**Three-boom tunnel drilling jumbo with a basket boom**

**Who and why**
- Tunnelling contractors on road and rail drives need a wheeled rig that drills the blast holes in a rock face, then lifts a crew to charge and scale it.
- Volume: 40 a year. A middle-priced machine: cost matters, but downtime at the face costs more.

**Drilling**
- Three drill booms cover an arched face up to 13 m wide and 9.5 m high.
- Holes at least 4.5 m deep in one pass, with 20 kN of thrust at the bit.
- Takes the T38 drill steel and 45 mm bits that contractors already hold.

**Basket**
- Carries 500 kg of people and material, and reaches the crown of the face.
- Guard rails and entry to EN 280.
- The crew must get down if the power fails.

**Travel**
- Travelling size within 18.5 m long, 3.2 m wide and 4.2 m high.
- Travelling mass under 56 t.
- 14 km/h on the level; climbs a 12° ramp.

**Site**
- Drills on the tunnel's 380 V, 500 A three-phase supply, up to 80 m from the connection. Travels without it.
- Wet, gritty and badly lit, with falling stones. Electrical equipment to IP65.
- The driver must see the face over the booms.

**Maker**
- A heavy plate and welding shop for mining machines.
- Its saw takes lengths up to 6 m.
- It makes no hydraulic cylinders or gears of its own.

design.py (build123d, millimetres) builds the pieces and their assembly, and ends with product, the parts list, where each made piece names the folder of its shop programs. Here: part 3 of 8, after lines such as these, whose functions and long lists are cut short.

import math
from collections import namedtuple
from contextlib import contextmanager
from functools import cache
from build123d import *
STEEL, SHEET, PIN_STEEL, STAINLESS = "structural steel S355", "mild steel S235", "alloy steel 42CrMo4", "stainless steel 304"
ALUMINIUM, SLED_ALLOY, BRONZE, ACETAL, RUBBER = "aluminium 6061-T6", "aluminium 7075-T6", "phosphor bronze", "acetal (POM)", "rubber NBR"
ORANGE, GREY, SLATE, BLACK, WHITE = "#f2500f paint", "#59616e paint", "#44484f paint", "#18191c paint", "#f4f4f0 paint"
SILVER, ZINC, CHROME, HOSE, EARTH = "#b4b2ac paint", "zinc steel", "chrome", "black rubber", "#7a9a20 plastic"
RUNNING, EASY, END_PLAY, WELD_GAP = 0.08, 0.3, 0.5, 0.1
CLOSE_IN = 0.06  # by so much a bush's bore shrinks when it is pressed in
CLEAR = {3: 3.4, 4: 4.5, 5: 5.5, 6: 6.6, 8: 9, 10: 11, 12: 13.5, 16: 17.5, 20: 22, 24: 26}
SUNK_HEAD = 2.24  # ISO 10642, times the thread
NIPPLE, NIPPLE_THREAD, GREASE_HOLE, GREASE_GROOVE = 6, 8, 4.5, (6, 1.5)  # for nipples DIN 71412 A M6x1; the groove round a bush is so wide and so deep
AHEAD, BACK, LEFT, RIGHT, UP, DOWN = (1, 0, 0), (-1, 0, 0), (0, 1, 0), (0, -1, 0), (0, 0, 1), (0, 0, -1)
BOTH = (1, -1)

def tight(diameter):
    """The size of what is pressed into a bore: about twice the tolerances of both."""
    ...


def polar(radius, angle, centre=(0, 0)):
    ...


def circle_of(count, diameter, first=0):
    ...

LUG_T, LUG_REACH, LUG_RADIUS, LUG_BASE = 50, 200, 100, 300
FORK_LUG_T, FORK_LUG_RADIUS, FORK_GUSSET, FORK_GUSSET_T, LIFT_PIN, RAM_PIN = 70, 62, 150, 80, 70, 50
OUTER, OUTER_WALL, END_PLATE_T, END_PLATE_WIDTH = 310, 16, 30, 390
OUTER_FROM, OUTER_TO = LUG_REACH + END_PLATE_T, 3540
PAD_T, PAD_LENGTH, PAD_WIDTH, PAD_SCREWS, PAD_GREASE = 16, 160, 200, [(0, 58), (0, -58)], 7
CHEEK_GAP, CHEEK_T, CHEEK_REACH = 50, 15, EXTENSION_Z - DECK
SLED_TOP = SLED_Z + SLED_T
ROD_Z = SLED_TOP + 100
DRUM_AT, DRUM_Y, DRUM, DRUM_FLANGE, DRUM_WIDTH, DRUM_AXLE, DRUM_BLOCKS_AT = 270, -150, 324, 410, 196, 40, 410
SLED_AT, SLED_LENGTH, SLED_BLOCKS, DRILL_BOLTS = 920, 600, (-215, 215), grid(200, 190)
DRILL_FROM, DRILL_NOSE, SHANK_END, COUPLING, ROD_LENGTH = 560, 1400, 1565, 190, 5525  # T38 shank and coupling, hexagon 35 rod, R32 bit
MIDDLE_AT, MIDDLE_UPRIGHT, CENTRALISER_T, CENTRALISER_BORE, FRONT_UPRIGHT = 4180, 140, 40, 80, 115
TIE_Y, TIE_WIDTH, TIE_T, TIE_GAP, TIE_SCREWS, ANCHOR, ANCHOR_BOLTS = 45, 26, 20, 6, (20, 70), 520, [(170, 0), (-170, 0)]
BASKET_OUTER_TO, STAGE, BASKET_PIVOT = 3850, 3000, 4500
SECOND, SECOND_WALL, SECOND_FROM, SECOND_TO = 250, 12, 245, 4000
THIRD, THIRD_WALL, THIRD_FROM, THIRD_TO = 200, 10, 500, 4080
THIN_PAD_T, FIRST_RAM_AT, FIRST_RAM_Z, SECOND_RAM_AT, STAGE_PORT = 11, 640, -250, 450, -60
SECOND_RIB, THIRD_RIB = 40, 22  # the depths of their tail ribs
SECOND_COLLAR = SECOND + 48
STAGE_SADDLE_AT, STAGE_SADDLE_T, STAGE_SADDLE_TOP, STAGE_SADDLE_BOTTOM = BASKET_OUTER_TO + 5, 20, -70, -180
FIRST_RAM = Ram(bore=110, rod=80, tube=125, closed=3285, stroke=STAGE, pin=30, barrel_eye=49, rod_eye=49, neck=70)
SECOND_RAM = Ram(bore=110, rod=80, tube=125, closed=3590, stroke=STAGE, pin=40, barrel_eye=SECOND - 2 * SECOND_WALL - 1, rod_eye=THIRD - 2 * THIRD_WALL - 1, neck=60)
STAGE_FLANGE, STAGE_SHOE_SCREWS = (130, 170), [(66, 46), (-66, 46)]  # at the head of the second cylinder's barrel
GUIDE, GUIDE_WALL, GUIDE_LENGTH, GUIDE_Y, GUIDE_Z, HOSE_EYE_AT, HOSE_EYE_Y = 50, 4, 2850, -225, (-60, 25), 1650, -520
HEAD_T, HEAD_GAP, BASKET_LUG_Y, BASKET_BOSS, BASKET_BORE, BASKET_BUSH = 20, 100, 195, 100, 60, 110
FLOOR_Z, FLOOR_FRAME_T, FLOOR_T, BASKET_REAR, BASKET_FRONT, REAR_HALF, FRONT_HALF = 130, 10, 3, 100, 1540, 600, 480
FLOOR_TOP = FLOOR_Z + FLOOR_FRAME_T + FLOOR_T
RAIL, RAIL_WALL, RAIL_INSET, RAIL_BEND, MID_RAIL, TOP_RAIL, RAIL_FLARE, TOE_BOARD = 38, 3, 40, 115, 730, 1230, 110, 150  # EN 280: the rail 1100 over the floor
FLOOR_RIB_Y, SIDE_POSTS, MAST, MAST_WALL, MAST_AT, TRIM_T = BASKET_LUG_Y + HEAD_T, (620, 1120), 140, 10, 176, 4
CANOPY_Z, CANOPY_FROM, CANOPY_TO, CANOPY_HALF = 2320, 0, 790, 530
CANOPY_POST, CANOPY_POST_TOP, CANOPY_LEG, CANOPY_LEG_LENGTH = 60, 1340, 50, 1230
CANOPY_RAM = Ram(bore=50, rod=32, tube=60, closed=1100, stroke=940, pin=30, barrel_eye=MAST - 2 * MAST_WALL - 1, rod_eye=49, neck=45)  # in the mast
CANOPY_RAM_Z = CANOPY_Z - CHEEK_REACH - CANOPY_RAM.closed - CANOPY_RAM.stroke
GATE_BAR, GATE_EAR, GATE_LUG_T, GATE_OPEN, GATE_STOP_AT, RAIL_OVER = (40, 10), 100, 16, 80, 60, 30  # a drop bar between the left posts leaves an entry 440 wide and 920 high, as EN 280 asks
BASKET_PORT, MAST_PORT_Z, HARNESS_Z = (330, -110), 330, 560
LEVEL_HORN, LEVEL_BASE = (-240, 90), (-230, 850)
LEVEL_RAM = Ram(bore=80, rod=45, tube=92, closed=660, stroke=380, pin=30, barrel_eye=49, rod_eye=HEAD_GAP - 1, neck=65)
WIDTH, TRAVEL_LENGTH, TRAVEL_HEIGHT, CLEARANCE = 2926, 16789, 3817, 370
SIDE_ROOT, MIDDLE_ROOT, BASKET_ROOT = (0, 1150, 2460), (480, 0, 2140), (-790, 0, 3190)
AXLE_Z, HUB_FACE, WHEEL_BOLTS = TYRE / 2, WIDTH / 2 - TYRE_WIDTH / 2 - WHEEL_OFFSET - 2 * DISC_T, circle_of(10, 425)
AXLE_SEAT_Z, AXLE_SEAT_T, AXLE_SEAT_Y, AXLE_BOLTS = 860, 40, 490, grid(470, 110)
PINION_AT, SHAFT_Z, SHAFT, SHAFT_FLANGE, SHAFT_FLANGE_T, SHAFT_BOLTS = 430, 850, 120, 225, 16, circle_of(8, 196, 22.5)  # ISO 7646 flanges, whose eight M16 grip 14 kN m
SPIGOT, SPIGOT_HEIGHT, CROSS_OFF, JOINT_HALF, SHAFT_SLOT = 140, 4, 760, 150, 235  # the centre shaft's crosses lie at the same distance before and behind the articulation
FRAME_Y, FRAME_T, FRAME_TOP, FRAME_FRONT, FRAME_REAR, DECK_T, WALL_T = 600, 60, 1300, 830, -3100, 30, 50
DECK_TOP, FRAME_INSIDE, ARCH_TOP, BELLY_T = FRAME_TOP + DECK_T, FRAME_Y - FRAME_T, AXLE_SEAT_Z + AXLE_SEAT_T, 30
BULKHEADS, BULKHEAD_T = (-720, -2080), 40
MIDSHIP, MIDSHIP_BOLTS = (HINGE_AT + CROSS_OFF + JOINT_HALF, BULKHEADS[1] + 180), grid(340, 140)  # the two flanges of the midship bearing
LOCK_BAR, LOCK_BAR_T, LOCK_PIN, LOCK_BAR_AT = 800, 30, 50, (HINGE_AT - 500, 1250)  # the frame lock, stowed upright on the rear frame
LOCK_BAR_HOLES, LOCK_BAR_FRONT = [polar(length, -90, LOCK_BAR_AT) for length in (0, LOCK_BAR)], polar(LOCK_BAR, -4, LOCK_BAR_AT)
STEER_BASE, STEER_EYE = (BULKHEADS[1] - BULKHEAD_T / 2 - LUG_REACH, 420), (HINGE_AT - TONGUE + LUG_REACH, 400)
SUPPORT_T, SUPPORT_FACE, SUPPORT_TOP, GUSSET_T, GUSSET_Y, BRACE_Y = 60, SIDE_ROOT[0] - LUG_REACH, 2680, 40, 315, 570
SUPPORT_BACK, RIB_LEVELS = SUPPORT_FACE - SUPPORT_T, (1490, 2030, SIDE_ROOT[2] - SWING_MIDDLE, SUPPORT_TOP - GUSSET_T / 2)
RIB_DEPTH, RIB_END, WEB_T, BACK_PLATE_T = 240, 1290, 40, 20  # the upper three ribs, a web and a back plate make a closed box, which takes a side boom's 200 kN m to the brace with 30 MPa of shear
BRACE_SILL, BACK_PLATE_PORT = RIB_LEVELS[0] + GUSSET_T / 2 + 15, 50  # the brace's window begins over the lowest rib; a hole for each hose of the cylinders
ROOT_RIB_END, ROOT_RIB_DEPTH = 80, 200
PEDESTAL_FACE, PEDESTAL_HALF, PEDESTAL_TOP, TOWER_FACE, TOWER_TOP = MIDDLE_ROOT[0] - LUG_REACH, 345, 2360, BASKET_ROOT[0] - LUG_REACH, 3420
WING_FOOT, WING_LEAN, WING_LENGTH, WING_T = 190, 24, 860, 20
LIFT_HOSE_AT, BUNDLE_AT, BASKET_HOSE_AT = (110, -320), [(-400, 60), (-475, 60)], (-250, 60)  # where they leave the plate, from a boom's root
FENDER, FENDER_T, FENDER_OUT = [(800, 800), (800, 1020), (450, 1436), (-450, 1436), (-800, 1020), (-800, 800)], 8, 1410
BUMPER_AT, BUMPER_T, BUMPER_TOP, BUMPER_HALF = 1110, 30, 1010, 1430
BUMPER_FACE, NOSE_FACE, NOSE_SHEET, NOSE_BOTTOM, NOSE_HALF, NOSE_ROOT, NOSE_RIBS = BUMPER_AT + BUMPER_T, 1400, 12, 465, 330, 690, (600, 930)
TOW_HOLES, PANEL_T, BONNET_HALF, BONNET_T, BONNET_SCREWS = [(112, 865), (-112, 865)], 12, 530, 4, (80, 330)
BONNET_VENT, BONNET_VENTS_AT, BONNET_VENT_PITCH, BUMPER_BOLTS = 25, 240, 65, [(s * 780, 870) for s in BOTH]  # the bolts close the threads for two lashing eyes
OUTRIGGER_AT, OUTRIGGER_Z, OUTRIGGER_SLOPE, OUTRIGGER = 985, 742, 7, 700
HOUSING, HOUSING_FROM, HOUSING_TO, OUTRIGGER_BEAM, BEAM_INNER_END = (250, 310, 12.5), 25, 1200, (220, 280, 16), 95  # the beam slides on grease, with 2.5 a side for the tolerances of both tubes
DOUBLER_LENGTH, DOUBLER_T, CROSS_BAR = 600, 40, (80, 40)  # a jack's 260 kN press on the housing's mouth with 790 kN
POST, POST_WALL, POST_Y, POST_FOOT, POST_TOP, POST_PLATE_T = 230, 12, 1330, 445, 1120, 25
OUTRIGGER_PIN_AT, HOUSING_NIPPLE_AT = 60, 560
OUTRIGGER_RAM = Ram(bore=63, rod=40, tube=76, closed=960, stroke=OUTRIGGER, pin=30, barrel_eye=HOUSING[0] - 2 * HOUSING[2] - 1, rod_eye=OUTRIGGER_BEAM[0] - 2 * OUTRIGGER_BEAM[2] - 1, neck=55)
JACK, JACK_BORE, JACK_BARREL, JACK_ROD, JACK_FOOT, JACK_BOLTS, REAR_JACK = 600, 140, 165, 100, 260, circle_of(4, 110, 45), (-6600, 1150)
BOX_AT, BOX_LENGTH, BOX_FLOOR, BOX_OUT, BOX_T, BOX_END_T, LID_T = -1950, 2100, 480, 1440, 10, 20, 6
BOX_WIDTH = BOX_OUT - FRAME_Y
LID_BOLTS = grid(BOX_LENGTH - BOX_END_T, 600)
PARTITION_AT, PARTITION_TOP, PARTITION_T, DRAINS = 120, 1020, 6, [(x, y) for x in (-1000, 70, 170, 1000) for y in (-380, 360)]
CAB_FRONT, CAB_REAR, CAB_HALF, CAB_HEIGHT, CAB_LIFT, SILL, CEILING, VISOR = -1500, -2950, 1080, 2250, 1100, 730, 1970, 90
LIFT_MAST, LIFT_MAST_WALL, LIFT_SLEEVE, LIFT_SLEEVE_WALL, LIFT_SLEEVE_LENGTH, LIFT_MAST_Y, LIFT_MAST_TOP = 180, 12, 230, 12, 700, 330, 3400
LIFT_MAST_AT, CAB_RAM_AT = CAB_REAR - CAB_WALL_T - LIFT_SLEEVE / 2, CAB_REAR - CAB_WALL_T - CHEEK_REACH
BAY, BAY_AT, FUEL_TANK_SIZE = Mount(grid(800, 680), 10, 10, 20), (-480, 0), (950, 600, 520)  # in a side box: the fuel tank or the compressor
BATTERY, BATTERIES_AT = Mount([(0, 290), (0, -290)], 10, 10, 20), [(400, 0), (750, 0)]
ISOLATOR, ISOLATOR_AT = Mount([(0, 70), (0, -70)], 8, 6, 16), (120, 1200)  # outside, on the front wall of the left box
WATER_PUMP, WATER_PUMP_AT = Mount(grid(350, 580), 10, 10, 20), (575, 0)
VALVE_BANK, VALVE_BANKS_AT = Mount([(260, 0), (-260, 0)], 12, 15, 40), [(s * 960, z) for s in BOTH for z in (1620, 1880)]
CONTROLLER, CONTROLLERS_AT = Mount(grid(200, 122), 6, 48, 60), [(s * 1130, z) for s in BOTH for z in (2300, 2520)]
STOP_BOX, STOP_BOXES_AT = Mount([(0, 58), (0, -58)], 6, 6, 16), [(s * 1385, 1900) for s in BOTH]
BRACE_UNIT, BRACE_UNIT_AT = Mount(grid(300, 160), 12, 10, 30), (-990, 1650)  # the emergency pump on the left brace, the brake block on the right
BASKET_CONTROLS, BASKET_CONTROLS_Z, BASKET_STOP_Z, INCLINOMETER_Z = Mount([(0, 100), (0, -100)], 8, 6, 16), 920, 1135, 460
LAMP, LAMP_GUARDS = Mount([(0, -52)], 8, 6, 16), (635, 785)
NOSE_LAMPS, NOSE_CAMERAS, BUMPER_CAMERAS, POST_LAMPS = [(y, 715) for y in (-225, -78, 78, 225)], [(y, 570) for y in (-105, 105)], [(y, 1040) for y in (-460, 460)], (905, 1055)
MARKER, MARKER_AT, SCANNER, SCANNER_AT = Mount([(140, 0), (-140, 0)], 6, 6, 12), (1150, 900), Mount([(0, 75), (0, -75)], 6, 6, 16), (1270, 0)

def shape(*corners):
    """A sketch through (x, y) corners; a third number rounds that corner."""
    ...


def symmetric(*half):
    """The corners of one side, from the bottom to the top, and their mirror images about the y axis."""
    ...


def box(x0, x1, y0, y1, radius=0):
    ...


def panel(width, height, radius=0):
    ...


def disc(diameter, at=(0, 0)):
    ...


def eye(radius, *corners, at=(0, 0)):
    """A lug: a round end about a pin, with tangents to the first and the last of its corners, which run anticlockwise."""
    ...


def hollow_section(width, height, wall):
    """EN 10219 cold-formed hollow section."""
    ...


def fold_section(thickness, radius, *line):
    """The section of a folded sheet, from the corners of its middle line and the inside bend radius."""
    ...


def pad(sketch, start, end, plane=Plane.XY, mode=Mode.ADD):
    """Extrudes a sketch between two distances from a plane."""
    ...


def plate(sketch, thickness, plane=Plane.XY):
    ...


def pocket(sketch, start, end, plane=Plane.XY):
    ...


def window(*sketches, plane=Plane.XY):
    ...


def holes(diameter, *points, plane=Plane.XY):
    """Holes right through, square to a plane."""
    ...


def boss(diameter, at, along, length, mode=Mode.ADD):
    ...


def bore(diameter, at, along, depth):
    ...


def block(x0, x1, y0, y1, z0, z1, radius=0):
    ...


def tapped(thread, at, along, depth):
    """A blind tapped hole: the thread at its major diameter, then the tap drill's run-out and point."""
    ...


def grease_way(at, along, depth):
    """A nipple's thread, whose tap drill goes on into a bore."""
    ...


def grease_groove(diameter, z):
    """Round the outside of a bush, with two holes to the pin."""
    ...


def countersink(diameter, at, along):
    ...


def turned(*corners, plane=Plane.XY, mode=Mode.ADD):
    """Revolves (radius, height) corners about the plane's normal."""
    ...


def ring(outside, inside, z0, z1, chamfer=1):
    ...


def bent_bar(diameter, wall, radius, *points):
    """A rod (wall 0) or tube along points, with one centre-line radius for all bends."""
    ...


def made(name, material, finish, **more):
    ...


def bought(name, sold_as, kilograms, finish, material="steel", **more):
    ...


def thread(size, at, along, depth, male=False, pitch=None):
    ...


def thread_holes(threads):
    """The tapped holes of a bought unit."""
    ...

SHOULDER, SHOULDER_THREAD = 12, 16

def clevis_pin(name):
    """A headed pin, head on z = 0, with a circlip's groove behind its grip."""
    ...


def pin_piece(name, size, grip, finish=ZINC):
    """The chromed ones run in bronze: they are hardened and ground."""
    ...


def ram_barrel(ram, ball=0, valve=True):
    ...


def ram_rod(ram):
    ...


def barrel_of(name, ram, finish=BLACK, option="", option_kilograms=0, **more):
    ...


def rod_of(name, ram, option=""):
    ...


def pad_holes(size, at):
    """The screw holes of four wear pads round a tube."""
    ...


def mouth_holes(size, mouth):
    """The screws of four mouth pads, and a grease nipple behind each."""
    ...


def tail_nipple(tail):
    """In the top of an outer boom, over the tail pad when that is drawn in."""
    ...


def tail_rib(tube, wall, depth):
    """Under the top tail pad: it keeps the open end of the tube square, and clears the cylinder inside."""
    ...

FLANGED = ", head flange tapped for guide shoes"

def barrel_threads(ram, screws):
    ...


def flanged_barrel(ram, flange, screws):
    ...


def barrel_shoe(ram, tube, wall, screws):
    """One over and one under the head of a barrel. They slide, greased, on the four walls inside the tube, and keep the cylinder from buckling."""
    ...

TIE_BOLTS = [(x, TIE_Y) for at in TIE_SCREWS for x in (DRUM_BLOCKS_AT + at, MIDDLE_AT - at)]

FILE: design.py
@made("Tie bar", STEEL, SLATE)
def make_tie_bar():
    with BuildPart() as part:
        plate(box(DRUM_BLOCKS_AT, MIDDLE_AT, -TIE_WIDTH / 2, TIE_WIDTH / 2, 8), TIE_T)
        holes(12, *((x, 0) for x, _ in TIE_BOLTS))
    return part.part


@made("Tie spacer", STEEL, ZINC)
def make_tie_spacer():
    pitch = TIE_SCREWS[1] - TIE_SCREWS[0]
    with BuildPart() as part:
        plate(panel(pitch + 40, TIE_WIDTH, 8), TIE_GAP)
        holes(CLEAR[12], *((s * pitch / 2, 0) for s in BOTH))
    return part.part


ROCK_DRILL = "hydraulic rock drill 25 kW at 93 Hz, rotation motor 780 N m with speed encoder, T38 shank"


@bought("Rock drill", ROCK_DRILL, 185, SLATE)
def make_rock_drill():
    """X as on the feed, about the rod's axis."""
    foot, tail = SLED_TOP - ROD_Z, DRILL_FROM
    with BuildPart() as part:
        turned((0, tail), (62, tail), (70, tail + 10), (70, tail + 90), (74, tail + 90), (74, tail + 540), (85, tail + 540), (85, tail + 660), (68, tail + 680), (68, DRILL_NOSE - 20), (50, DRILL_NOSE), (0, DRILL_NOSE), plane=Plane.YZ)
        block(SLED_AT - 140, SLED_AT + 140, -120, 120, foot, foot + 30, 15)
        pad(box(-60, 60, foot + 16, 0), tail + 100, tail + 560, Plane.YZ)
        pad(box(-70, 70, 0, 170, 45), tail + 545, tail + 655, Plane.YZ)  # gear housing
        boss(96, (tail + 550, 0, 118), BACK, 230)  # rotation motor
        for s in BOTH:
            boss(104, (tail + 130, s * 60, 10), (0, s, 0), 68)  # accumulators
            boss(22, (tail + 215, s * 72, 38), AHEAD, 440)  # side bolts
        pad(box(-10, 50, -85, 125, 10), tail - 30, tail + 5, Plane.YZ)  # hose block
        holes(CLEAR[16], *((SLED_AT + x, y) for x, y in DRILL_BOLTS))
        turned((0, DRILL_NOSE - 260.5), (30.05, DRILL_NOSE - 260.5), (30.05, DRILL_NOSE - 159.5), (22.55, DRILL_NOSE - 159.5), (22.55, DRILL_NOSE), (0, DRILL_NOSE), plane=Plane.YZ, mode=Mode.SUBTRACT)
    return part.part


T38, R32 = dict(pitch=15.6), dict(pitch=12.7)
ROD_END = SHANK_END + ROD_LENGTH


@bought("Drill shank", ROCK_DRILL, 5, "steel", threads=[thread(38, (SHANK_END - COUPLING / 2, 0, 0), AHEAD, COUPLING / 2, True, **T38)])
def make_drill_shank():
    with BuildPart() as part:
        turned((0, DRILL_NOSE - 260), (30, DRILL_NOSE - 260), (30, DRILL_NOSE - 160), (22.5, DRILL_NOSE - 160), (22.5, DRILL_NOSE + 50), (19, DRILL_NOSE + 60), (19, SHANK_END), (0, SHANK_END), plane=Plane.YZ)
    return part.part


@bought("Coupling sleeve", "coupling sleeve T38 x 190", 1.8, "blackened steel", threads=[thread(38, (SHANK_END - COUPLING / 2, 0, 0), AHEAD, COUPLING, **T38)])
def make_coupling_sleeve():
    with BuildPart() as part:
        pad(disc(55) - disc(38), SHANK_END - COUPLING / 2, SHANK_END + COUPLING / 2, Plane.YZ)
    return part.part


@bought("Drill rod", "drifter rod T38 - hexagon 35 - R32 x 5525", 42, "blackened steel",
        threads=[thread(38, (SHANK_END, 0, 0), AHEAD, COUPLING / 2, True, **T38), thread(32, (ROD_END - 50, 0, 0), AHEAD, 50, True, **R32)])
def make_drill_rod():
    with BuildPart() as part:
        with BuildSketch(Plane.YZ.offset(SHANK_END + 110)):
            RegularPolygon(35 / 2, 6, major_radius=False)
        extrude(amount=ROD_LENGTH - 170)
        boss(38, (SHANK_END, 0, 0), AHEAD, 110)
        boss(32, (ROD_END, 0, 0), BACK, 60)
        holes(9.5, (0, 0), plane=Plane.YZ.offset(ROD_END / 2))  # flushing
    return part.part


@bought("Button bit", "button bit 45 mm R32", 0.8, "#b8963c paint", threads=[thread(32, (ROD_END - 40, 0, 0), AHEAD, 40, **R32)])
def make_button_bit():
    with BuildPart() as part:
        turned((16, ROD_END - 40), (20, ROD_END - 40), (20, ROD_END + 20), (22.5, ROD_END + 42), (16, ROD_END + 50), (3, ROD_END + 50), (3, ROD_END), (16, ROD_END), plane=Plane.YZ)
        with Locations(*((ROD_END + 47, y, z) for y, z in circle_of(6, 29))):
            Sphere(5.5)
    return part.part


# ================================================================ basket boom
@made("Basket outer boom", STEEL, ORANGE)
def make_basket_outer_boom():
    with BuildPart() as part:
        pad(hollow_section(OUTER, OUTER, OUTER_WALL), OUTER_FROM, BASKET_OUTER_TO)
        mouth_holes(8, BASKET_OUTER_TO)
        tail_nipple(SECOND_FROM)
    return part.part

@made("Second section", STEEL, SLATE)
def make_second_section():
    with BuildPart() as part:
        pad(hollow_section(SECOND, SECOND, SECOND_WALL), SECOND_FROM, SECOND_TO)
        pad_holes(8, SECOND_FROM + PAD_LENGTH / 2 + 5)
        mouth_holes(8, SECOND_TO)
        holes(SECOND_RAM.pin, (0, SECOND_RAM_AT), plane=Plane.YZ)
    return part.part


@made("Third section", STEEL, SLATE)
def make_third_section():
    with BuildPart() as part:
        pad(hollow_section(THIRD, THIRD, THIRD_WALL), THIRD_FROM, THIRD_TO)
        pad_holes(8, THIRD_FROM + PAD_LENGTH / 2 + 5)
        holes(SECOND_RAM.pin, (0, SECOND_RAM_AT + SECOND_RAM.closed), plane=Plane.YZ)
    return part.part


@made("Second tail rib", STEEL, SLATE)
def make_second_tail_rib():
    return tail_rib(SECOND, SECOND_WALL, SECOND_RIB)


@made("Third tail rib", STEEL, SLATE)
def make_third_tail_rib():
    return tail_rib(THIRD, THIRD_WALL, THIRD_RIB)


@made("Thin mouth pad", BRONZE, "bronze")
def make_thin_mouth_pad():
    with BuildPart() as part:
        plate(panel(PAD_LENGTH, PAD_WIDTH, 10), THIN_PAD_T)
        holes(8, *PAD_SCREWS)
        holes(PAD_GREASE, (0, 0))
    return part.part


@made("Thin tail pad", BRONZE, "bronze")
def make_thin_tail_pad():
    with BuildPart() as part:
        plate(panel(PAD_LENGTH, PAD_WIDTH, 10), THIN_PAD_T)
        holes(CLEAR[8], *PAD_SCREWS)
        for x, y in PAD_SCREWS:
            countersink(SUNK_HEAD * 8 + 4, (x, y, THIN_PAD_T / 2), DOWN)
    return part.part


def with_guide_tab(half, z, bottom=None):
    out, low = GUIDE_Y - GUIDE / 2 - 8, bottom or -half
    return shape((half, low, 25), (half, half, 25), (-half, half, 25), (-half, z + 33), (out, z + 33, 8), (out, z - 33, 8), (-half, z - 33), (-half, low, 25))


@made("Second collar", STEEL, ORANGE)
def make_second_collar():
    with BuildPart() as part:
        plate(with_guide_tab(SECOND_COLLAR / 2, GUIDE_Z[0], STAGE_SADDLE_BOTTOM), HEAD_T)
        window(panel(SECOND + 2 * WELD_GAP, SECOND + 2 * WELD_GAP, 2 * SECOND_WALL))
    return part.part


@made("Stage saddle", STEEL, SLATE)
def make_stage_saddle():
    """The first cylinder's cheeks stand between it and the collar, and the two lead their moment into the side walls."""
    half, seat = SECOND_COLLAR / 2, SECOND + 2 * WELD_GAP
    with BuildPart() as part:
        plate(shape(*symmetric((half, STAGE_SADDLE_BOTTOM, 25), (half, STAGE_SADDLE_TOP))), STAGE_SADDLE_T)
        window(panel(seat, seat, 2 * SECOND_WALL))
    return part.part


@made("Third head plate", STEEL, SLATE)
def make_third_head_plate():
    with BuildPart() as part:
        plate(with_guide_tab(THIRD / 2 + 12, GUIDE_Z[1]), HEAD_T)
        holes(40, (0, STAGE_PORT))
    return part.part


@made("Hose rail", STEEL, ORANGE)
def make_hose_rail():
    with BuildPart() as part:
        pad(hollow_section(GUIDE, GUIDE, GUIDE_WALL), -GUIDE_LENGTH, 0)
    return part.part


@made("Hose eye", STEEL, BLACK)
def make_hose_eye():
    reach = GUIDE_Y - GUIDE / 2 - HOSE_EYE_Y
    with BuildPart() as part:
        plate(eye(50, (70, -14), (reach, -14), (reach, 14), (70, 14)), 10)
        holes(70, (0, 0))
    return part.part


def stage_cheek(*foot):
    """Under a section of the boom, for an eye of the first cylinder."""
    with BuildPart() as part:
        plate(eye(34, *foot), CHEEK_T)
        holes(FIRST_RAM.pin, (0, 0))
    return part.part


@made("Stage base cheek", STEEL, ORANGE)
def make_stage_base_cheek():
    top = -FIRST_RAM_Z - OUTER / 2
    return stage_cheek((45, top), (-220, top))


@made("Stage cheek", STEEL, SLATE)
def make_stage_cheek():
    at, top, low = FIRST_RAM_AT + FIRST_RAM.closed, -FIRST_RAM_Z - SECOND / 2, STAGE_SADDLE_BOTTOM - FIRST_RAM_Z
    ahead, back = SECOND_TO - HEAD_T - at, STAGE_SADDLE_AT + STAGE_SADDLE_T - at
    return stage_cheek((ahead, low), (ahead, top), (back, top), (back, low))


@made("Head cheek", STEEL, SLATE)
def make_head_cheek():
    back = THIRD_TO + HEAD_T - BASKET_PIVOT
    with BuildPart() as part:
        plate(eye(75, (-220, 150), (back, 110), (back, -110)), HEAD_T)
        holes(BASKET_BOSS + 2 * WELD_GAP, (0, 0))
        holes(LEVEL_RAM.pin, LEVEL_HORN)
    return part.part


BOSS_LENGTH, BOSS_BORE = 2 * BASKET_LUG_Y - HEAD_T - 2 * END_PLAY, 56
BOSS_SEAT = [(BASKET_BORE / 2 + 1, 0), (BASKET_BORE / 2, -1), (BASKET_BORE / 2, -BASKET_BUSH - 2), (BOSS_BORE / 2, -BASKET_BUSH - 2)]  # for a bush, from either end


@made("Head boss", STEEL, ORANGE)
def make_head_boss():
    end = [(r, BOSS_LENGTH / 2 + z) for r, z in BOSS_SEAT]
    with BuildPart() as part:
        turned((BASKET_BOSS / 2, BOSS_LENGTH / 2), *end, *((r, -z) for r, z in reversed(end)), (BASKET_BOSS / 2, -BOSS_LENGTH / 2))
        for s in BOTH:
            grease_way((0, -BASKET_BOSS / 2, s * (BOSS_LENGTH - BASKET_BUSH) / 2), LEFT, (BASKET_BOSS - BASKET_BORE) / 2)
    return part.part


@made("Basket bush", BRONZE, "bronze")
def make_basket_bush():
    with BuildPart() as part:
        ring(tight(BASKET_BORE), RAM_PIN + CLOSE_IN, -BASKET_BUSH / 2, BASKET_BUSH / 2)
        grease_groove(tight(BASKET_BORE), 0)
    return part.part


@barrel_of("First stage cylinder", FIRST_RAM)
def make_first_stage_cylinder_barrel():
    return ram_barrel(FIRST_RAM, valve=False)


@rod_of("First stage cylinder", FIRST_RAM)
def make_first_stage_cylinder_rod():
    return ram_rod(FIRST_RAM)


@barrel_of("Second stage cylinder", SECOND_RAM, option=FLANGED, option_kilograms=2, threads=barrel_threads(SECOND_RAM, STAGE_SHOE_SCREWS))
def make_second_stage_cylinder_barrel():
    return flanged_barrel(SECOND_RAM, STAGE_FLANGE, STAGE_SHOE_SCREWS)


@rod_of("Second stage cylinder", SECOND_RAM, option=FLANGED)
def make_second_stage_cylinder_rod():
    return ram_rod(SECOND_RAM)


@made("Stage shoe", ACETAL, "black plastic")
def make_stage_shoe():
    return barrel_shoe(SECOND_RAM, THIRD, THIRD_WALL, STAGE_SHOE_SCREWS)


@barrel_of("Levelling cylinder", LEVEL_RAM)
def make_levelling_cylinder_barrel():
    return ram_barrel(LEVEL_RAM, valve=False)


@rod_of("Levelling cylinder", LEVEL_RAM)
def make_levelling_cylinder_rod():
    return ram_rod(LEVEL_RAM)


@pin_piece("Second stage base pin", SECOND_RAM.pin, SECOND)
def make_second_stage_base_pin():
    return clevis_pin("Second stage base pin")


@pin_piece("Second stage head pin", SECOND_RAM.pin, THIRD)
def make_second_stage_head_pin():
    return clevis_pin("Second stage head pin")


@pin_piece("Levelling pin", LEVEL_RAM.pin, HEAD_GAP + 2 * HEAD_T)
def make_levelling_pin():
    return clevis_pin("Levelling pin")


@pin_piece("Basket pin", RAM_PIN, 2 * BASKET_LUG_Y + HEAD_T, CHROME)
def make_basket_pin():
    return clevis_pin("Basket pin")


# ================================================================ basket
def basket_half(x, inset=0):
    """Half the basket's width, which tapers toward the front."""
    return REAR_HALF + (FRONT_HALF - REAR_HALF) * (x - BASKET_REAR) / (BASKET_FRONT - BASKET_REAR) - inset


def canopy_foot(s):
    """A canopy post stands on the frame, against the inside of the knee rail."""
    x, clear = SIDE_POSTS[0] - 90, (RAIL + CANOPY_POST) / 2 + WELD_GAP
    return Pos(x, s * basket_half(x, RAIL_INSET + clear / math.cos(math.radians(TAPER)))) * Rot(0, 0, s * TAPER)


def basket_outline(inset, radius):
    ends = (BASKET_REAR + inset, BASKET_FRONT - inset)
    return shape(*((x, basket_half(x, inset), radius) for x in ends), *((x, -basket_half(x, inset), radius) for x in reversed(ends)))


@made("Basket frame", STEEL, ORANGE)
def make_basket_frame():
    rim, rib, front = 60, 15, BASKET_FRONT - 60
    with BuildPart() as part:
        plate(basket_outline(-6, 116), FLOOR_FRAME_T)
        for x0, x1 in ((BASKET_REAR + 170, 900 - rib), (900 + rib, front)):
            window(box(x0, x1, rib - FLOOR_RIB_Y, FLOOR_RIB_Y - rib, 10))
        for s in BOTH:
            for x0, x1 in ((BASKET_REAR + rim, 460 - rib), (460 + rib, 900 - rib), (900 + rib, front)):
                near = s * (FLOOR_RIB_Y + rib)
                window(shape((x0, near, 10), (x1, near, 10), (x1, s * basket_half(x1, rim), 30), (x0, s * basket_half(x0, rim), 30)) - canopy_foot(s) * panel(130, 130, 20))
    return part.part


@made("Basket floor", SHEET, WHITE)
def make_basket_floor():
    with BuildPart() as part:
        plate(basket_outline(5, 106), FLOOR_T)
        holes(RAIL_POST + 1, *POSTS_AT)
        holes(50, BASKET_PORT)
        window(box(BASKET_REAR, MAST_AT + MAST / 2 + 6, -MAST / 2 - 6, MAST / 2 + 6), *(canopy_foot(s) * panel(CANOPY_POST + 12, CANOPY_POST + 12, 6) for s in BOTH))
    return part.part


@made("Toe board", SHEET, ORANGE)
def make_toe_board():
    rear, front = BASKET_REAR + 2, BASKET_FRONT - 2
    with BuildPart() as part:
        plate(fold_section(TRIM_T, 106, (rear, 0), (rear, basket_half(rear, 2)), (front, basket_half(front, 2)), (front, 0)), TOE_BOARD)
    return part.part


@made("Basket lug", STEEL, ORANGE)
def make_basket_lug():
    with BuildPart() as part:
        plate(eye(65, (270, FLOOR_Z - MAST), (270, FLOOR_Z), (40, FLOOR_Z)), HEAD_T)
        holes(RAM_PIN, (0, 0))
    return part.part


@made("Torque tube", STEEL, ORANGE)
def make_torque_tube():
    """Under the mast: it carries the levelling cylinder's 13 kN m across to the lugs."""
    with BuildPart() as part:
        plate(hollow_section(MAST, MAST, MAST_WALL), 2 * BASKET_LUG_Y - HEAD_T)
    return part.part


@made("Floor bearer", STEEL, ORANGE)
def make_floor_bearer():
    with BuildPart() as part:
        plate(shape((BASKET_REAR + 10, 0), (BASKET_REAR + 10, -90), (500, -90), (BASKET_FRONT - 40, -25), (BASKET_FRONT - 40, 0)), HEAD_T)
    return part.part


MAST_UNITS = [("Stop button", STOP_BOX, BASKET_STOP_Z), ("Basket controls", BASKET_CONTROLS, BASKET_CONTROLS_Z), ("Inclinometer", STOP_BOX, INCLINOMETER_Z)]


@made("Basket mast", STEEL, ORANGE)
def make_basket_mast():
    """With the rated load at the front rail, the levelling cylinder bends it with 21 kN m, which is 125 MPa."""
    with BuildPart() as part:
        pad(hollow_section(MAST, MAST, MAST_WALL), FLOOR_TOP - FLOOR_T, TOP_RAIL + 40)
        for _, mount, at in MAST_UNITS:
            for _, z in mount.holes:
                bore(mount.size, (MAST / 2, 0, at + z), BACK, MAST_WALL + 1)
        bore(25, (MAST / 2, 0, MAST_PORT_Z), BACK, MAST_WALL + 1)
        holes(CANOPY_RAM.pin, (0, CANOPY_RAM_Z), plane=Plane.XZ)
    return part.part


@made("Harness eye", STEEL, ORANGE)
def make_harness_eye():
    with BuildPart() as part:
        plate(eye(30, (-45, -40), (45, -40)), 10)
        holes(32, (0, 0))
    return part.part


@made("Mast cheek", STEEL, ORANGE)
def make_mast_cheek():
    reach = MAST_AT - MAST / 2 - LEVEL_BASE[0]
    with BuildPart() as part:
        plate(eye(36, (reach, -110), (reach, 110)), CHEEK_T)
        holes(LEVEL_RAM.pin, (0, 0))
    return part.part


RAIL_REAR, RAIL_FRONT = BASKET_REAR + RAIL_INSET, BASKET_FRONT - RAIL_INSET
TAPER = math.degrees(math.atan2(FRONT_HALF - REAR_HALF, BASKET_FRONT - BASKET_REAR))
LEAN, LEANING_TOP = math.degrees(math.atan2(RAIL_FLARE, TOP_RAIL - MID_RAIL)), MID_RAIL + math.hypot(RAIL_FLARE, TOP_RAIL - MID_RAIL)
POSTS_AT = [(x, s * y) for s in BOTH for x, y in ((RAIL_FRONT, FLOOR_RIB_Y), (RAIL_REAR, 330), *((x, basket_half(x, RAIL_INSET)) for x in SIDE_POSTS))]
RAIL_POST, COPE = 32, 8  # how far a post's coped end reaches round a rail


def rail_path(flare):
    """From one side of the mast round the basket to the other; flare moves the sides and the front outward."""
    inset = RAIL_INSET - flare / math.cos(math.radians(TAPER))
    half = [(RAIL_REAR, MAST / 2, 0), *((x, basket_half(x, inset), 0) for x in (RAIL_REAR, RAIL_FRONT + flare))]
    return half + [(x, -y, z) for x, y, z in reversed(half)]


GATE = Pos(SIDE_POSTS[0], basket_half(SIDE_POSTS[0], RAIL_INSET), MID_RAIL) * Rot(0, 0, TAPER)  # at its rear post: X along the rail, Y outward
GATE_SPAN = (SIDE_POSTS[1] - SIDE_POSTS[0]) / math.cos(math.radians(TAPER))
GATE_STOP = polar(GATE_STOP_AT, GATE_OPEN + math.degrees(math.asin((GATE_BAR[0] + SHOULDER) / 2 / GATE_STOP_AT)))
GATE_ENDS = [(*tuple((GATE * Pos(x, 0, 0)).position)[:2], 0) for x in (RAIL_OVER, GATE_SPAN - RAIL_OVER)]
SHORT_KNEE_RAIL, KNEE_RAIL = [*rail_path(0)[:2], GATE_ENDS[0]], [GATE_ENDS[1], *rail_path(0)[2:]]


@made("Knee rail", SHEET, ORANGE)
def make_knee_rail():
    with BuildPart() as part:
        bent_bar(RAIL, RAIL_WALL, RAIL_BEND, *KNEE_RAIL)
    return part.part


@made("Short knee rail", SHEET, ORANGE)
def make_short_knee_rail():
    with BuildPart() as part:
        bent_bar(RAIL, RAIL_WALL, RAIL_BEND, *SHORT_KNEE_RAIL)
    return part.part


@made("Gate lug", STEEL, ORANGE)
def make_gate_lug():
    with BuildPart() as part:
        plate(box(-45, 25, -25, 85, 15), GATE_LUG_T)
        holes(10, (0, 0), GATE_STOP)
    return part.part


@made("Gate bar", STEEL, ORANGE)
def make_gate_bar():
    """It falls shut by its weight, and its notch drops behind the head of a shoulder screw."""
    half = GATE_BAR[0] / 2
    with BuildPart() as part:
        plate(box(-half, GATE_SPAN + 35, -half, half, 18), GATE_BAR[1])
        plate(box(GATE_SPAN - 25, GATE_SPAN + 35, -half, GATE_EAR, 18), GATE_BAR[1])  # it is lifted by this ear
        holes(SHOULDER + END_PLAY, (0, 0))
        window(box(GATE_SPAN - SHOULDER / 2 - 1, GATE_SPAN + SHOULDER / 2 + 1, -2 * half, SHOULDER / 2, SHOULDER / 2))
    return part.part


@made("Hand rail", SHEET, ORANGE)
def make_hand_rail():
    with BuildPart() as part:
        bent_bar(RAIL, RAIL_WALL, RAIL_BEND, *rail_path(RAIL_FLARE))
    return part.part


def rail_post(start, end, copes):
    with BuildPart() as part:
        pad(disc(RAIL_POST) - disc(RAIL_POST - 2 * RAIL_WALL), start, end)
        holes(RAIL, *((0, z) for z in copes), plane=Plane.YZ)
    return part.part


@made("Lower post", SHEET, ORANGE)
def make_lower_post():
    return rail_post(FLOOR_TOP - FLOOR_T, MID_RAIL - RAIL / 2 + COPE, [MID_RAIL])


@made("Upper post", SHEET, ORANGE)
def make_upper_post():
    return rail_post(MID_RAIL + RAIL / 2 - COPE, TOP_RAIL - RAIL / 2 + COPE, [MID_RAIL, TOP_RAIL])


@made("Leaning post", SHEET, ORANGE)
def make_leaning_post():
    return rail_post(MID_RAIL + RAIL / 2 - COPE, LEANING_TOP - RAIL / 2 + COPE, [MID_RAIL, LEANING_TOP])


@made("Canopy post", STEEL, ORANGE)
def make_canopy_post():
    with BuildPart() as part:
        pad(hollow_section(CANOPY_POST, CANOPY_POST, GUIDE_WALL), FLOOR_TOP - FLOOR_T, CANOPY_POST_TOP)
    return part.part


@made("Canopy leg", STEEL, ORANGE)
def make_canopy_leg():
    with BuildPart() as part:
        pad(hollow_section(CANOPY_LEG, CANOPY_LEG, GUIDE_WALL), CANOPY_Z - CANOPY_LEG_LENGTH, CANOPY_Z)
    return part.part


@barrel_of("Canopy cylinder", CANOPY_RAM)
def make_canopy_cylinder_barrel():
    return ram_barrel(CANOPY_RAM, valve=False)


@rod_of("Canopy cylinder", CANOPY_RAM)
def make_canopy_cylinder_rod():
    return ram_rod(CANOPY_RAM)


@pin_piece("Canopy base pin", CANOPY_RAM.pin, MAST)
def make_canopy_base_pin():
    return clevis_pin("Canopy base pin")


@made("Canopy", SHEET, ORANGE)
def make_canopy():
    with BuildPart() as part:
        plate(box(CANOPY_FROM, CANOPY_TO, -CANOPY_HALF, CANOPY_HALF, 90), 5)
    return part.part


@made("Canopy rim", SHEET, ORANGE)
def make_canopy_rim():
    rear, front, out = CANOPY_FROM + 4, CANOPY_TO - 4, CANOPY_HALF - 4
    with BuildPart() as part:
        plate(fold_section(TRIM_T, 84, (rear, 0), (rear, out), (front, out), (front, 0)), 60)
    return part.part


# ================================================================ front frame
def mount_points(mount, *places):
    return [(x + dx, y + dy) for x, y in places for dx, dy in mount.holes]


def mount_holes(mount, *places, plane=Plane.XY):
    """The tapped holes, right through, of units that stand on a plate."""
    holes(mount.size, *mount_points(mount, *places), plane=plane)


def axle_arch(x, top=ARCH_TOP):
    return [(x - 330, top, 30), (x + 330, top, 30)]


@made("Frame side", STEEL, GREY)
def make_frame_side():
    with BuildPart() as part:
        plate(shape((FRAME_FRONT, 480), (FRAME_FRONT, FRAME_TOP), (FRAME_REAR, FRAME_TOP), (FRAME_REAR, CLEARANCE), (-560, CLEARANCE, 60), *axle_arch(0), (560, 480, 60)), FRAME_T)
        holes(180, (BOX_AT + 300, 1150))  # hoses and cables of the side boxes
        holes(LOCK_PIN + END_PLAY, LOCK_BAR_FRONT)
    return part.part


@made("Frame bulkhead", STEEL, GREY)
def make_frame_bulkhead():
    with BuildPart() as part:
        plate(box(-FRAME_INSIDE, FRAME_INSIDE, CLEARANCE + BELLY_T, FRAME_TOP), BULKHEAD_T)
        holes(260, (0, SHAFT_Z))
        holes(16, *((y, SHAFT_Z + z) for y, z in MIDSHIP_BOLTS))
    return part.part


@made("Hinge wall", STEEL, GREY)
def make_hinge_wall():
    with BuildPart() as part:
        plate(box(-FRAME_Y, FRAME_Y, CLEARANCE, FRAME_TOP), WALL_T)
        window(box(-FRAME_INSIDE, FRAME_INSIDE, SHAFT_Z - SHAFT_SLOT / 2, SHAFT_Z + SHAFT_SLOT / 2, 40))
    return part.part


STEER_ACCESS = [(STEER_BASE[0], s * STEER_BASE[1]) for s in BOTH]


@made("Frame belly", STEEL, GREY)
def make_frame_belly():
    with BuildPart() as part:
        plate(box(FRAME_REAR, BULKHEADS[0] + BULKHEAD_T / 2, -FRAME_INSIDE, FRAME_INSIDE), BELLY_T)
        holes(160, *STEER_ACCESS)
        window(*(box(x - 120, x + 120, -270, 270, 80) for x in MIDSHIP))  # hand holes under the flanges of the midship bearing
    return part.part


@made("Frame deck", STEEL, GREY)
def make_frame_deck():
    with BuildPart() as part:
        plate(box(LIFT_MAST_AT - LIFT_MAST / 2 - 10, FRAME_FRONT, -FRAME_Y, FRAME_Y), DECK_T)
        holes(160, *STEER_ACCESS)
        window(box(BOX_AT + 100, BOX_AT + 400, -250, 250, 60))
    return part.part


@made("Axle seat", STEEL, GREY)
def make_axle_seat():
    with BuildPart() as part:
        plate(panel(570, 2 * (FRAME_Y - AXLE_SEAT_Y), 15), AXLE_SEAT_T)
        holes(24, *AXLE_BOLTS)
    return part.part


@made("Fender", SHEET, GREY)
def make_fender():
    """Its Z runs across the rig. The lamp's holes are at both ends, so that one piece serves both sides."""
    with BuildPart() as part:
        pad(fold_section(FENDER_T, 40, *FENDER), FRAME_Y, FENDER_OUT)
        holes(MARKER.size, *((MARKER_AT[1], MARKER_AT[0] + y) for y, _ in MARKER.holes), plane=Plane.YZ)
    return part.part


@made("Fender lip", SHEET, GREY)
def make_fender_lip():
    with BuildPart() as part:
        plate(fold_section(54, 20, *((x - math.copysign(22 if z < 1400 else 10, x), z - 22 * (z > 1400) - 8 * (800 < z < 1400)) for x, z in FENDER)), FENDER_T)
    return part.part


# ---------------------------------------------------------------- side boxes: X and Y from the middle of the box, Y outward
@made("Side box", SHEET, GREY)
def make_side_box():
    half, t = BOX_WIDTH / 2, BOX_T / 2
    with BuildPart() as part:
        plate(fold_section(BOX_T, 15, (-half, BOX_FLOOR - t), (half - t, BOX_FLOOR - t), (half - t, DECK_TOP - LID_T)), BOX_LENGTH, Plane.YZ)
        mount_holes(BAY, BAY_AT)
        mount_holes(BATTERY, *BATTERIES_AT)
        holes(25, *DRAINS)
        window(*(panel(700, 24, 11).moved(Pos(BAY_AT[0], 850 + 60 * k)) for k in range(6)), *(panel(300, 120, 40).moved(Pos(WATER_PUMP_AT[0], z)) for z in (800, 1100)), plane=Plane.XZ)  # louvres, steps
    return part.part


def box_wall(top):
    half = BOX_WIDTH / 2
    return shape((-half, BOX_FLOOR), (half - BOX_T, BOX_FLOOR, 20), (half - BOX_T, top), (-half, top))


@made("Box end", STEEL, GREY)
def make_box_end():
    top = DECK_TOP - LID_T
    with BuildPart() as part:
        plate(box_wall(top), BOX_END_T)
        for _, y in LID_BOLTS[:2]:
            tapped(10, (y, top, 0), RIGHT, 20)
    return part.part


@made("Switch wall", STEEL, GREY)
def make_switch_wall():
    with BuildPart() as part:
        add(make_box_end())
        mount_holes(ISOLATOR, ISOLATOR_AT)
        holes(70, ISOLATOR_AT)
    return part.part


@made("Box partition", SHEET, GREY)
def make_box_partition():
    """Between the fuel tank and the batteries; both bays have their drains."""
    with BuildPart() as part:
        plate(box_wall(PARTITION_TOP), PARTITION_T)
    return part.part


@made("Plain box lid", SHEET, GREY)
def make_plain_box_lid():
    with BuildPart() as part:
        plate(panel(BOX_LENGTH, BOX_WIDTH - 2, 10), LID_T)
        holes(CLEAR[10], *LID_BOLTS)
    return part.part


@made("Box lid", SHEET, GREY)
def make_box_lid():
    with BuildPart() as part:
        add(make_plain_box_lid())
        holes(FILLER_CAP + 2, (BAY_AT[0] + FUEL_PIPE.filler[0], FUEL_PIPE.filler[1]))
    return part.part


# ================================================================ bumper, outriggers and jacks
def outrigger_z(y):
    return OUTRIGGER_Z - abs(y) * math.tan(math.radians(OUTRIGGER_SLOPE))


OUTRIGGER_PINS = [(s * polar(OUTRIGGER_PIN_AT, OUTRIGGER_SLOPE)[0], OUTRIGGER_Z - polar(OUTRIGGER_PIN_AT, OUTRIGGER_SLOPE)[1]) for s in BOTH]


@made("Bumper back", STEEL, GREY)
def make_bumper_back():
    end = HOUSING_TO - 10
    with BuildPart() as part:
        plate(shape(*symmetric((650, 470), (end, outrigger_z(end) - 170, 20), (end, outrigger_z(end) + 170, 20), (FRAME_Y, outrigger_z(FRAME_Y) + 200, 40), (FRAME_Y, DECK_TOP))), BUMPER_T)
        holes(50, *OUTRIGGER_PINS)
        holes(90, (0, 1120))
    return part.part


@made("Bumper face", STEEL, GREY)
def make_bumper_face():
    with BuildPart() as part:
        plate(shape(*symmetric((650, 470), (BUMPER_HALF, CLEARANCE, 20), (BUMPER_HALF, 810, 40), (NOSE_ROOT, 930), (BONNET_HALF + 10, BUMPER_TOP))), BUMPER_T)
        holes(50, *OUTRIGGER_PINS)
        holes(70, (0, 900))
        holes(12, *BUMPER_BOLTS)
        for y, z in mount_points(LAMP, *BUMPER_CAMERAS):
            tapped(LAMP.size, (y, z, BUMPER_T / 2), DOWN, 14)
    return part.part


NOSE_LINE = symmetric((NOSE_ROOT - NOSE_SHEET, BUMPER_FACE + 5), (NOSE_HALF, NOSE_FACE - NOSE_SHEET / 2))  # Y and X of its middle line


@made("Nose", SHEET, GREY)
def make_nose():
    """Its X is the rig's -Y, its Y the rig's X."""
    (root, foot), (half, face) = NOSE_LINE[:2]
    slant, shoulder = math.dist(*NOSE_LINE[:2]), BUMPER_TOP - 50
    with BuildPart() as part:
        pad(fold_section(NOSE_SHEET, 30, *NOSE_LINE), NOSE_BOTTOM, BUMPER_TOP)
        front = Plane.XZ.offset(-face)
        pocket(shape((0, BUMPER_TOP), (half - 40, shoulder), (half, shoulder), (half, BUMPER_TOP + 10), (-half, BUMPER_TOP + 10), (-half, shoulder), (40 - half, shoulder)), -10, 10, front)
        for s in BOTH:
            pocket(box(s * (half - 40), s * (root + 20), foot - 20, face + 20), shoulder, BUMPER_TOP + 10)
            way = Vector(s * (root - half), foot - face, 0)
            cheek = Plane((s * half, face, 0), x_dir=way, z_dir=way.cross(Vector(UP)))
            pocket(shape((slant - 200, NOSE_BOTTOM), (slant + 10, NOSE_BOTTOM - 10), (slant + 10, NOSE_BOTTOM + 135)), -10, 10, cheek)
        holes(110, *TOW_HOLES, plane=Plane.XZ)
    return part.part


@made("Nose rib", STEEL, GREY)
def make_nose_rib():
    (root, foot), (half, face) = NOSE_LINE[:2]
    slope = math.atan2(face - foot, root - half)
    front, drop = face - NOSE_SHEET / 2, NOSE_SHEET / 2 / math.cos(slope)
    with BuildPart() as part:
        plate(shape(*symmetric((root - 60, BUMPER_FACE), (root - 60, face - drop - (root - 60 - half) * math.tan(slope)), (half - (drop - NOSE_SHEET / 2) / math.tan(slope), front, 40))), 20)
        holes(SCANNER.size, *((y, SCANNER_AT[0]) for _, y in SCANNER.holes))
        window(*(box(s * 130, s * 290, BUMPER_FACE + 40, NOSE_FACE - 60, 30) for s in BOTH))
    return part.part


@made("Lamp panel", STEEL, BLACK)
def make_lamp_panel():
    with BuildPart() as part:
        plate(shape(*symmetric((230, 490, 15), (230, 620, 10), (305, 620, 15), (305, 795, 15))), PANEL_T)
        mount_holes(LAMP, *NOSE_LAMPS, *NOSE_CAMERAS)
    return part.part


@made("Lamp guard", SHEET, BLACK)
def make_lamp_guard():
    with BuildPart() as part:
        plate(shape(*symmetric((300, 0), (300, 60), (260, 95))), 8)
    return part.part


BONNET_RISE, BONNET_RUN = DECK_TOP - BUMPER_TOP, BUMPER_AT - FRAME_FRONT - BUMPER_T
BONNET_SLOPE = math.degrees(math.atan2(BONNET_RISE, BONNET_RUN))


@made("Bonnet cheek", STEEL, GREY)
def make_bonnet_cheek():
    back = FRAME_FRONT + BUMPER_T
    with BuildPart() as part:
        plate(shape((back, 900), (BUMPER_AT, 900), (BUMPER_AT, BUMPER_TOP), (back, DECK_TOP)), 20)
        for along in BONNET_SCREWS:
            tapped(8, (*polar(along, 180 - BONNET_SLOPE, (BUMPER_AT, BUMPER_TOP)), 0), (*polar(1, 270 - BONNET_SLOPE), 0), 16)
    return part.part


@made("Bonnet", SHEET, WHITE)
def make_bonnet():
    with BuildPart() as part:
        plate(box(6, math.hypot(BONNET_RISE, BONNET_RUN), -BONNET_HALF, BONNET_HALF, 15), BONNET_T)
        holes(CLEAR[8], *((x, s * (BONNET_HALF - 20)) for x in BONNET_SCREWS for s in BOTH))
        holes(BONNET_VENT, *((BONNET_VENTS_AT, k * BONNET_VENT_PITCH) for k in range(-7, 8)))
    return part.part

@made("Outrigger housing", STEEL, GREY)
def make_outrigger_housing():
    with BuildPart() as part:
        pad(hollow_section(*HOUSING), HOUSING_FROM, HOUSING_TO)
        holes(OUTRIGGER_RAM.pin, (0, OUTRIGGER_PIN_AT), plane=Plane.YZ)
        bore(NIPPLE, (0, HOUSING[1] / 2, HOUSING_NIPPLE_AT), RIGHT, HOUSING[2] + 1)
    return part.part


@made("Housing doubler", STEEL, GREY)
def make_housing_doubler():
    with BuildPart() as part:
        plate(panel(HOUSING[0], DOUBLER_LENGTH), DOUBLER_T)
    return part.part


BEAM_ROOM_WIDTH, BEAM_ROOM_HEIGHT = (size - 2 * OUTRIGGER_BEAM[2] for size in OUTRIGGER_BEAM[:2])


@made("Beam cross bar", STEEL, GREY)
def make_beam_cross_bar():
    """Inside the beam, where it bears on the housing when it is fully out."""
    half, top, corner = BEAM_ROOM_WIDTH / 2 - WELD_GAP, BEAM_ROOM_HEIGHT / 2 - WELD_GAP, OUTRIGGER_BEAM[2]
    with BuildPart() as part:
        plate(shape(*symmetric((half, top - CROSS_BAR[0]), (half, top, corner))), CROSS_BAR[1])
    return part.part


BEAM_OUTER_END = (POST_Y - POST / 2) / math.cos(math.radians(OUTRIGGER_SLOPE))


@made("Outrigger beam", STEEL, GREY)
def make_outrigger_beam():
    with BuildPart() as part:
        pad(hollow_section(*OUTRIGGER_BEAM), BEAM_INNER_END, BEAM_OUTER_END + 50)
        split(bisect_by=Plane((0, 0, BEAM_OUTER_END), z_dir=(0, *polar(1, 90 - OUTRIGGER_SLOPE))), keep=Keep.BOTTOM)
        holes(OUTRIGGER_RAM.pin, (0, OUTRIGGER_PIN_AT + OUTRIGGER_RAM.closed), plane=Plane.YZ)
    return part.part


@barrel_of("Outrigger cylinder", OUTRIGGER_RAM)
def make_outrigger_cylinder_barrel():
    return ram_barrel(OUTRIGGER_RAM, valve=False)


@rod_of("Outrigger cylinder", OUTRIGGER_RAM)
def make_outrigger_cylinder_rod():
    return ram_rod(OUTRIGGER_RAM)


@pin_piece("Outrigger base pin", OUTRIGGER_RAM.pin, HOUSING[0])
def make_outrigger_base_pin():
    return clevis_pin("Outrigger base pin")


@made("Outrigger head pin", PIN_STEEL, ZINC)
def make_outrigger_head_pin():
    r, half = tight(OUTRIGGER_RAM.pin) / 2, OUTRIGGER_BEAM[0] / 2 - END_PLAY
    with BuildPart() as part:
        turned((0, -half), (r - 1, -half), (r, 1 - half), (r, half - 1), (r - 1, half), (0, half))
    return part.part


POST_PORT_Z = 1040


@made("Jack post", STEEL, SLATE)
def make_jack_post():
    with BuildPart() as part:
        pad(hollow_section(POST, POST, POST_WALL), POST_FOOT, POST_TOP)
        for z in POST_LAMPS:
            bore(LAMP.size, (POST / 2, 0, z + LAMP.holes[0][1]), BACK, 20)
        holes(40, (0, POST_PORT_Z), plane=Plane.XZ)
    return part.part


@made("Post cap", STEEL, SLATE)
def make_post_cap():
    with BuildPart() as part:
        plate(panel(POST, POST + 10, 20), POST_PLATE_T)
        holes(CLEAR[16], *JACK_BOLTS)
    return part.part


@made("Post collar", STEEL, SLATE)
def make_post_collar():
    with BuildPart() as part:
        plate(panel(POST, WIDTH - 2 * POST_Y, 15), POST_PLATE_T)
        holes(JACK_BARREL + 1, (0, 0))
    return part.part


JACK_UNIT = "hydraulic jack cylinder 140/100 x 600, 230 bar, with foot and pilot-operated check valve"
JACK_THREADS = [thread(16, (x, y, POST_TOP), DOWN, 26) for x, y in JACK_BOLTS]
JACK_GLAND, PISTON = POST_FOOT - POST_PLATE_T, 40


@bought("Jack barrel", JACK_UNIT, 42, BLACK, threads=JACK_THREADS)
def make_jack_barrel():
    low = JACK_GLAND + 25
    with BuildPart() as part:
        turned((0, POST_TOP), (JACK_BARREL / 2, POST_TOP), (JACK_BARREL / 2, JACK_GLAND), (JACK_ROD / 2 + 0.1, JACK_GLAND), (JACK_ROD / 2 + 0.1, low), (JACK_BORE / 2, low), (JACK_BORE / 2, low + PISTON + JACK), (0, low + PISTON + JACK))
        thread_holes(JACK_THREADS)
    return part.part


@bought("Jack rod", JACK_UNIT, 58, CHROME)
def make_jack_rod():
    """Drawn in."""
    low, r = JACK_GLAND + 25 + JACK, JACK_FOOT / 2
    with BuildPart() as part:
        turned((0, CLEARANCE), (r, CLEARANCE), (r, CLEARANCE + 15), (JACK_ROD / 2 + 10, CLEARANCE + 45), (JACK_ROD / 2, CLEARANCE + 45), (JACK_ROD / 2, low), (JACK_BORE / 2 - 0.1, low), (JACK_BORE / 2 - 0.1, low + PISTON), (0, low + PISTON))
    return part.part


# ================================================================ boom support
def slot(y0, y1, z, height):
    return box(min(y0, y1) - height / 2, max(y0, y1) + height / 2, z - height / 2, z + height / 2, height / 2 - 1)


def lift_hose_slot(y, z):
    return slot(y - LIFT_HOSE_AT[0], y + LIFT_HOSE_AT[0], z + LIFT_HOSE_AT[1], 76)


@made("Support plate", STEEL, ORANGE)
def make_support_plate():
    _, y, z = SIDE_ROOT
    (near, up), (far, _) = BUNDLE_AT
    with BuildPart() as part:
        plate(shape(*symmetric((FRAME_Y - 10, DECK_TOP), (FRAME_Y - 10, 1470, 30), (1380, 1470, 30), (WIDTH / 2, 1800), (WIDTH / 2, 2110), (1330, SUPPORT_TOP, 30), (540, SUPPORT_TOP, 30), (400, 2400, 60))), SUPPORT_T)
        for s in BOTH:
            window(lift_hose_slot(s * y, z), slot(s * (y + near), s * (y + far), z + up, 100))
        window(lift_hose_slot(0, MIDDLE_ROOT[2]), slot(near - 10, far + 10, MIDDLE_ROOT[2] + up, 110))
        for mount, places in ((VALVE_BANK, VALVE_BANKS_AT), (STOP_BOX, STOP_BOXES_AT)):
            for point in mount_points(mount, *places):
                tapped(mount.size, (*point, -SUPPORT_T / 2), UP, mount.length - mount.foot + 4)
    return part.part


@made("Support brace", STEEL, ORANGE)
def make_support_brace():
    with BuildPart() as part:
        plate(shape((SUPPORT_BACK, DECK_TOP), (SUPPORT_BACK, SUPPORT_TOP), (SUPPORT_BACK - 500, SUPPORT_TOP, 40), (CAB_FRONT + 150, DECK_TOP + 100, 40), (CAB_FRONT + 150, DECK_TOP)), GUSSET_T)
        window(box(SUPPORT_BACK - 480, SUPPORT_BACK - 80, BRACE_SILL, 1960, 80))
        mount_holes(BRACE_UNIT, BRACE_UNIT_AT)
    return part.part


@made("Support rib", STEEL, ORANGE)
def make_support_rib():
    with BuildPart() as part:
        plate(box(-RIB_DEPTH, 0, BRACE_Y + GUSSET_T / 2, RIB_END), GUSSET_T)
    return part.part


@made("Support web", STEEL, ORANGE)
def make_support_web():
    with BuildPart() as part:
        plate(box(SUPPORT_BACK - RIB_DEPTH, SUPPORT_BACK, RIB_LEVELS[0], RIB_LEVELS[-1]), WEB_T)
    return part.part


@made("Support back plate", STEEL, ORANGE)
def make_support_back_plate():
    _, y, z = SIDE_ROOT
    (near, up), (far, _) = BUNDLE_AT
    with BuildPart() as part:
        plate(box(BRACE_Y + GUSSET_T / 2, RIB_END + WEB_T, RIB_LEVELS[1] - GUSSET_T / 2, RIB_LEVELS[-1]), BACK_PLATE_T)
        window(slot(y + near, y + far, z + up, 100))
        holes(BACK_PLATE_PORT, *((y + k * LIFT_HOSE_AT[0], z + LIFT_HOSE_AT[1]) for k in (-1, 0, 1)))
        mount_holes(CONTROLLER, *CONTROLLERS_AT[:2])
    return part.part


def root_plate(top, root_z, *openings):
    with BuildPart() as part:
        plate(shape(*symmetric((PEDESTAL_HALF, DECK_TOP), (PEDESTAL_HALF, top, 60))), SUPPORT_T)
        window(lift_hose_slot(0, root_z), *openings)
    return part.part


@made("Pedestal plate", STEEL, ORANGE)
def make_pedestal_plate():
    return root_plate(PEDESTAL_TOP, MIDDLE_ROOT[2])


@made("Tower plate", STEEL, ORANGE)
def make_tower_plate():
    return root_plate(TOWER_TOP, BASKET_ROOT[2], disc(90, (BASKET_HOSE_AT[0], BASKET_ROOT[2] + BASKET_HOSE_AT[1])), box(-200, 200, DECK_TOP + 100, 2200, 80))


@made("Root rib", STEEL, ORANGE)
def make_root_rib():
    """Between the gussets or stays, behind a swing lug."""
    half = GUSSET_Y - GUSSET_T / 2
    with BuildPart() as part:
        plate(shape(*symmetric((half, 0), (half, ROOT_RIB_END), (LUG_BASE / 2, ROOT_RIB_DEPTH))), GUSSET_T)
    return part.part


@made("Pedestal gusset", STEEL, ORANGE)
def make_pedestal_gusset():
    with BuildPart() as part:
        plate(box(SUPPORT_FACE, PEDESTAL_FACE - SUPPORT_T, DECK_TOP, PEDESTAL_TOP - 60), GUSSET_T)
    return part.part


@made("Tower gusset", STEEL, ORANGE)
def make_tower_gusset():
    with BuildPart() as part:
        plate(shape((SUPPORT_BACK, DECK_TOP), (SUPPORT_BACK, 2380), (TOWER_FACE, 2520), (TOWER_FACE, DECK_TOP)), GUSSET_T)
        window(box(SUPPORT_BACK - 480, SUPPORT_BACK - 80, DECK_TOP + 90, 1960, 80))
    return part.part


@made("Tower stay", STEEL, ORANGE)
def make_tower_stay():
    back = TOWER_FACE - SUPPORT_T
    with BuildPart() as part:
        plate(shape((back, DECK_TOP), (back, TOWER_TOP - 80), (back - 80, TOWER_TOP - 80), (back - 300, 2400), (back - 300, DECK_TOP)), GUSSET_T)
    return part.part


@made("Support wing", STEEL, ORANGE)
def make_support_wing():
    root = GUSSET_Y + GUSSET_T / 2
    with BuildPart() as part:
        plate(shape((root, 20), (root + 150, 20, 10), (root + 300, 330, 30), (root + 60, WING_LENGTH, 20), (root, WING_LENGTH)), WING_T)
        holes(130, (root + 105, 540))
    return part.part


# ================================================================ axles, wheels and shafts, bought
AXLE_UNIT = "drive axle 45 t, planetary reducer 20:1, with differential, wet service brakes and spring-applied parking brake; the rear one on trunnions"
WHEEL_UNIT = "wheel: mining tyre 14.00R24 on a rim 10.00W-24 with 10 holes on 425"
PINION_Z, HALF_SHAFT, AXLE_RATIO, COUPLING_T = SHAFT_Z - AXLE_Z, 60, 20, 24
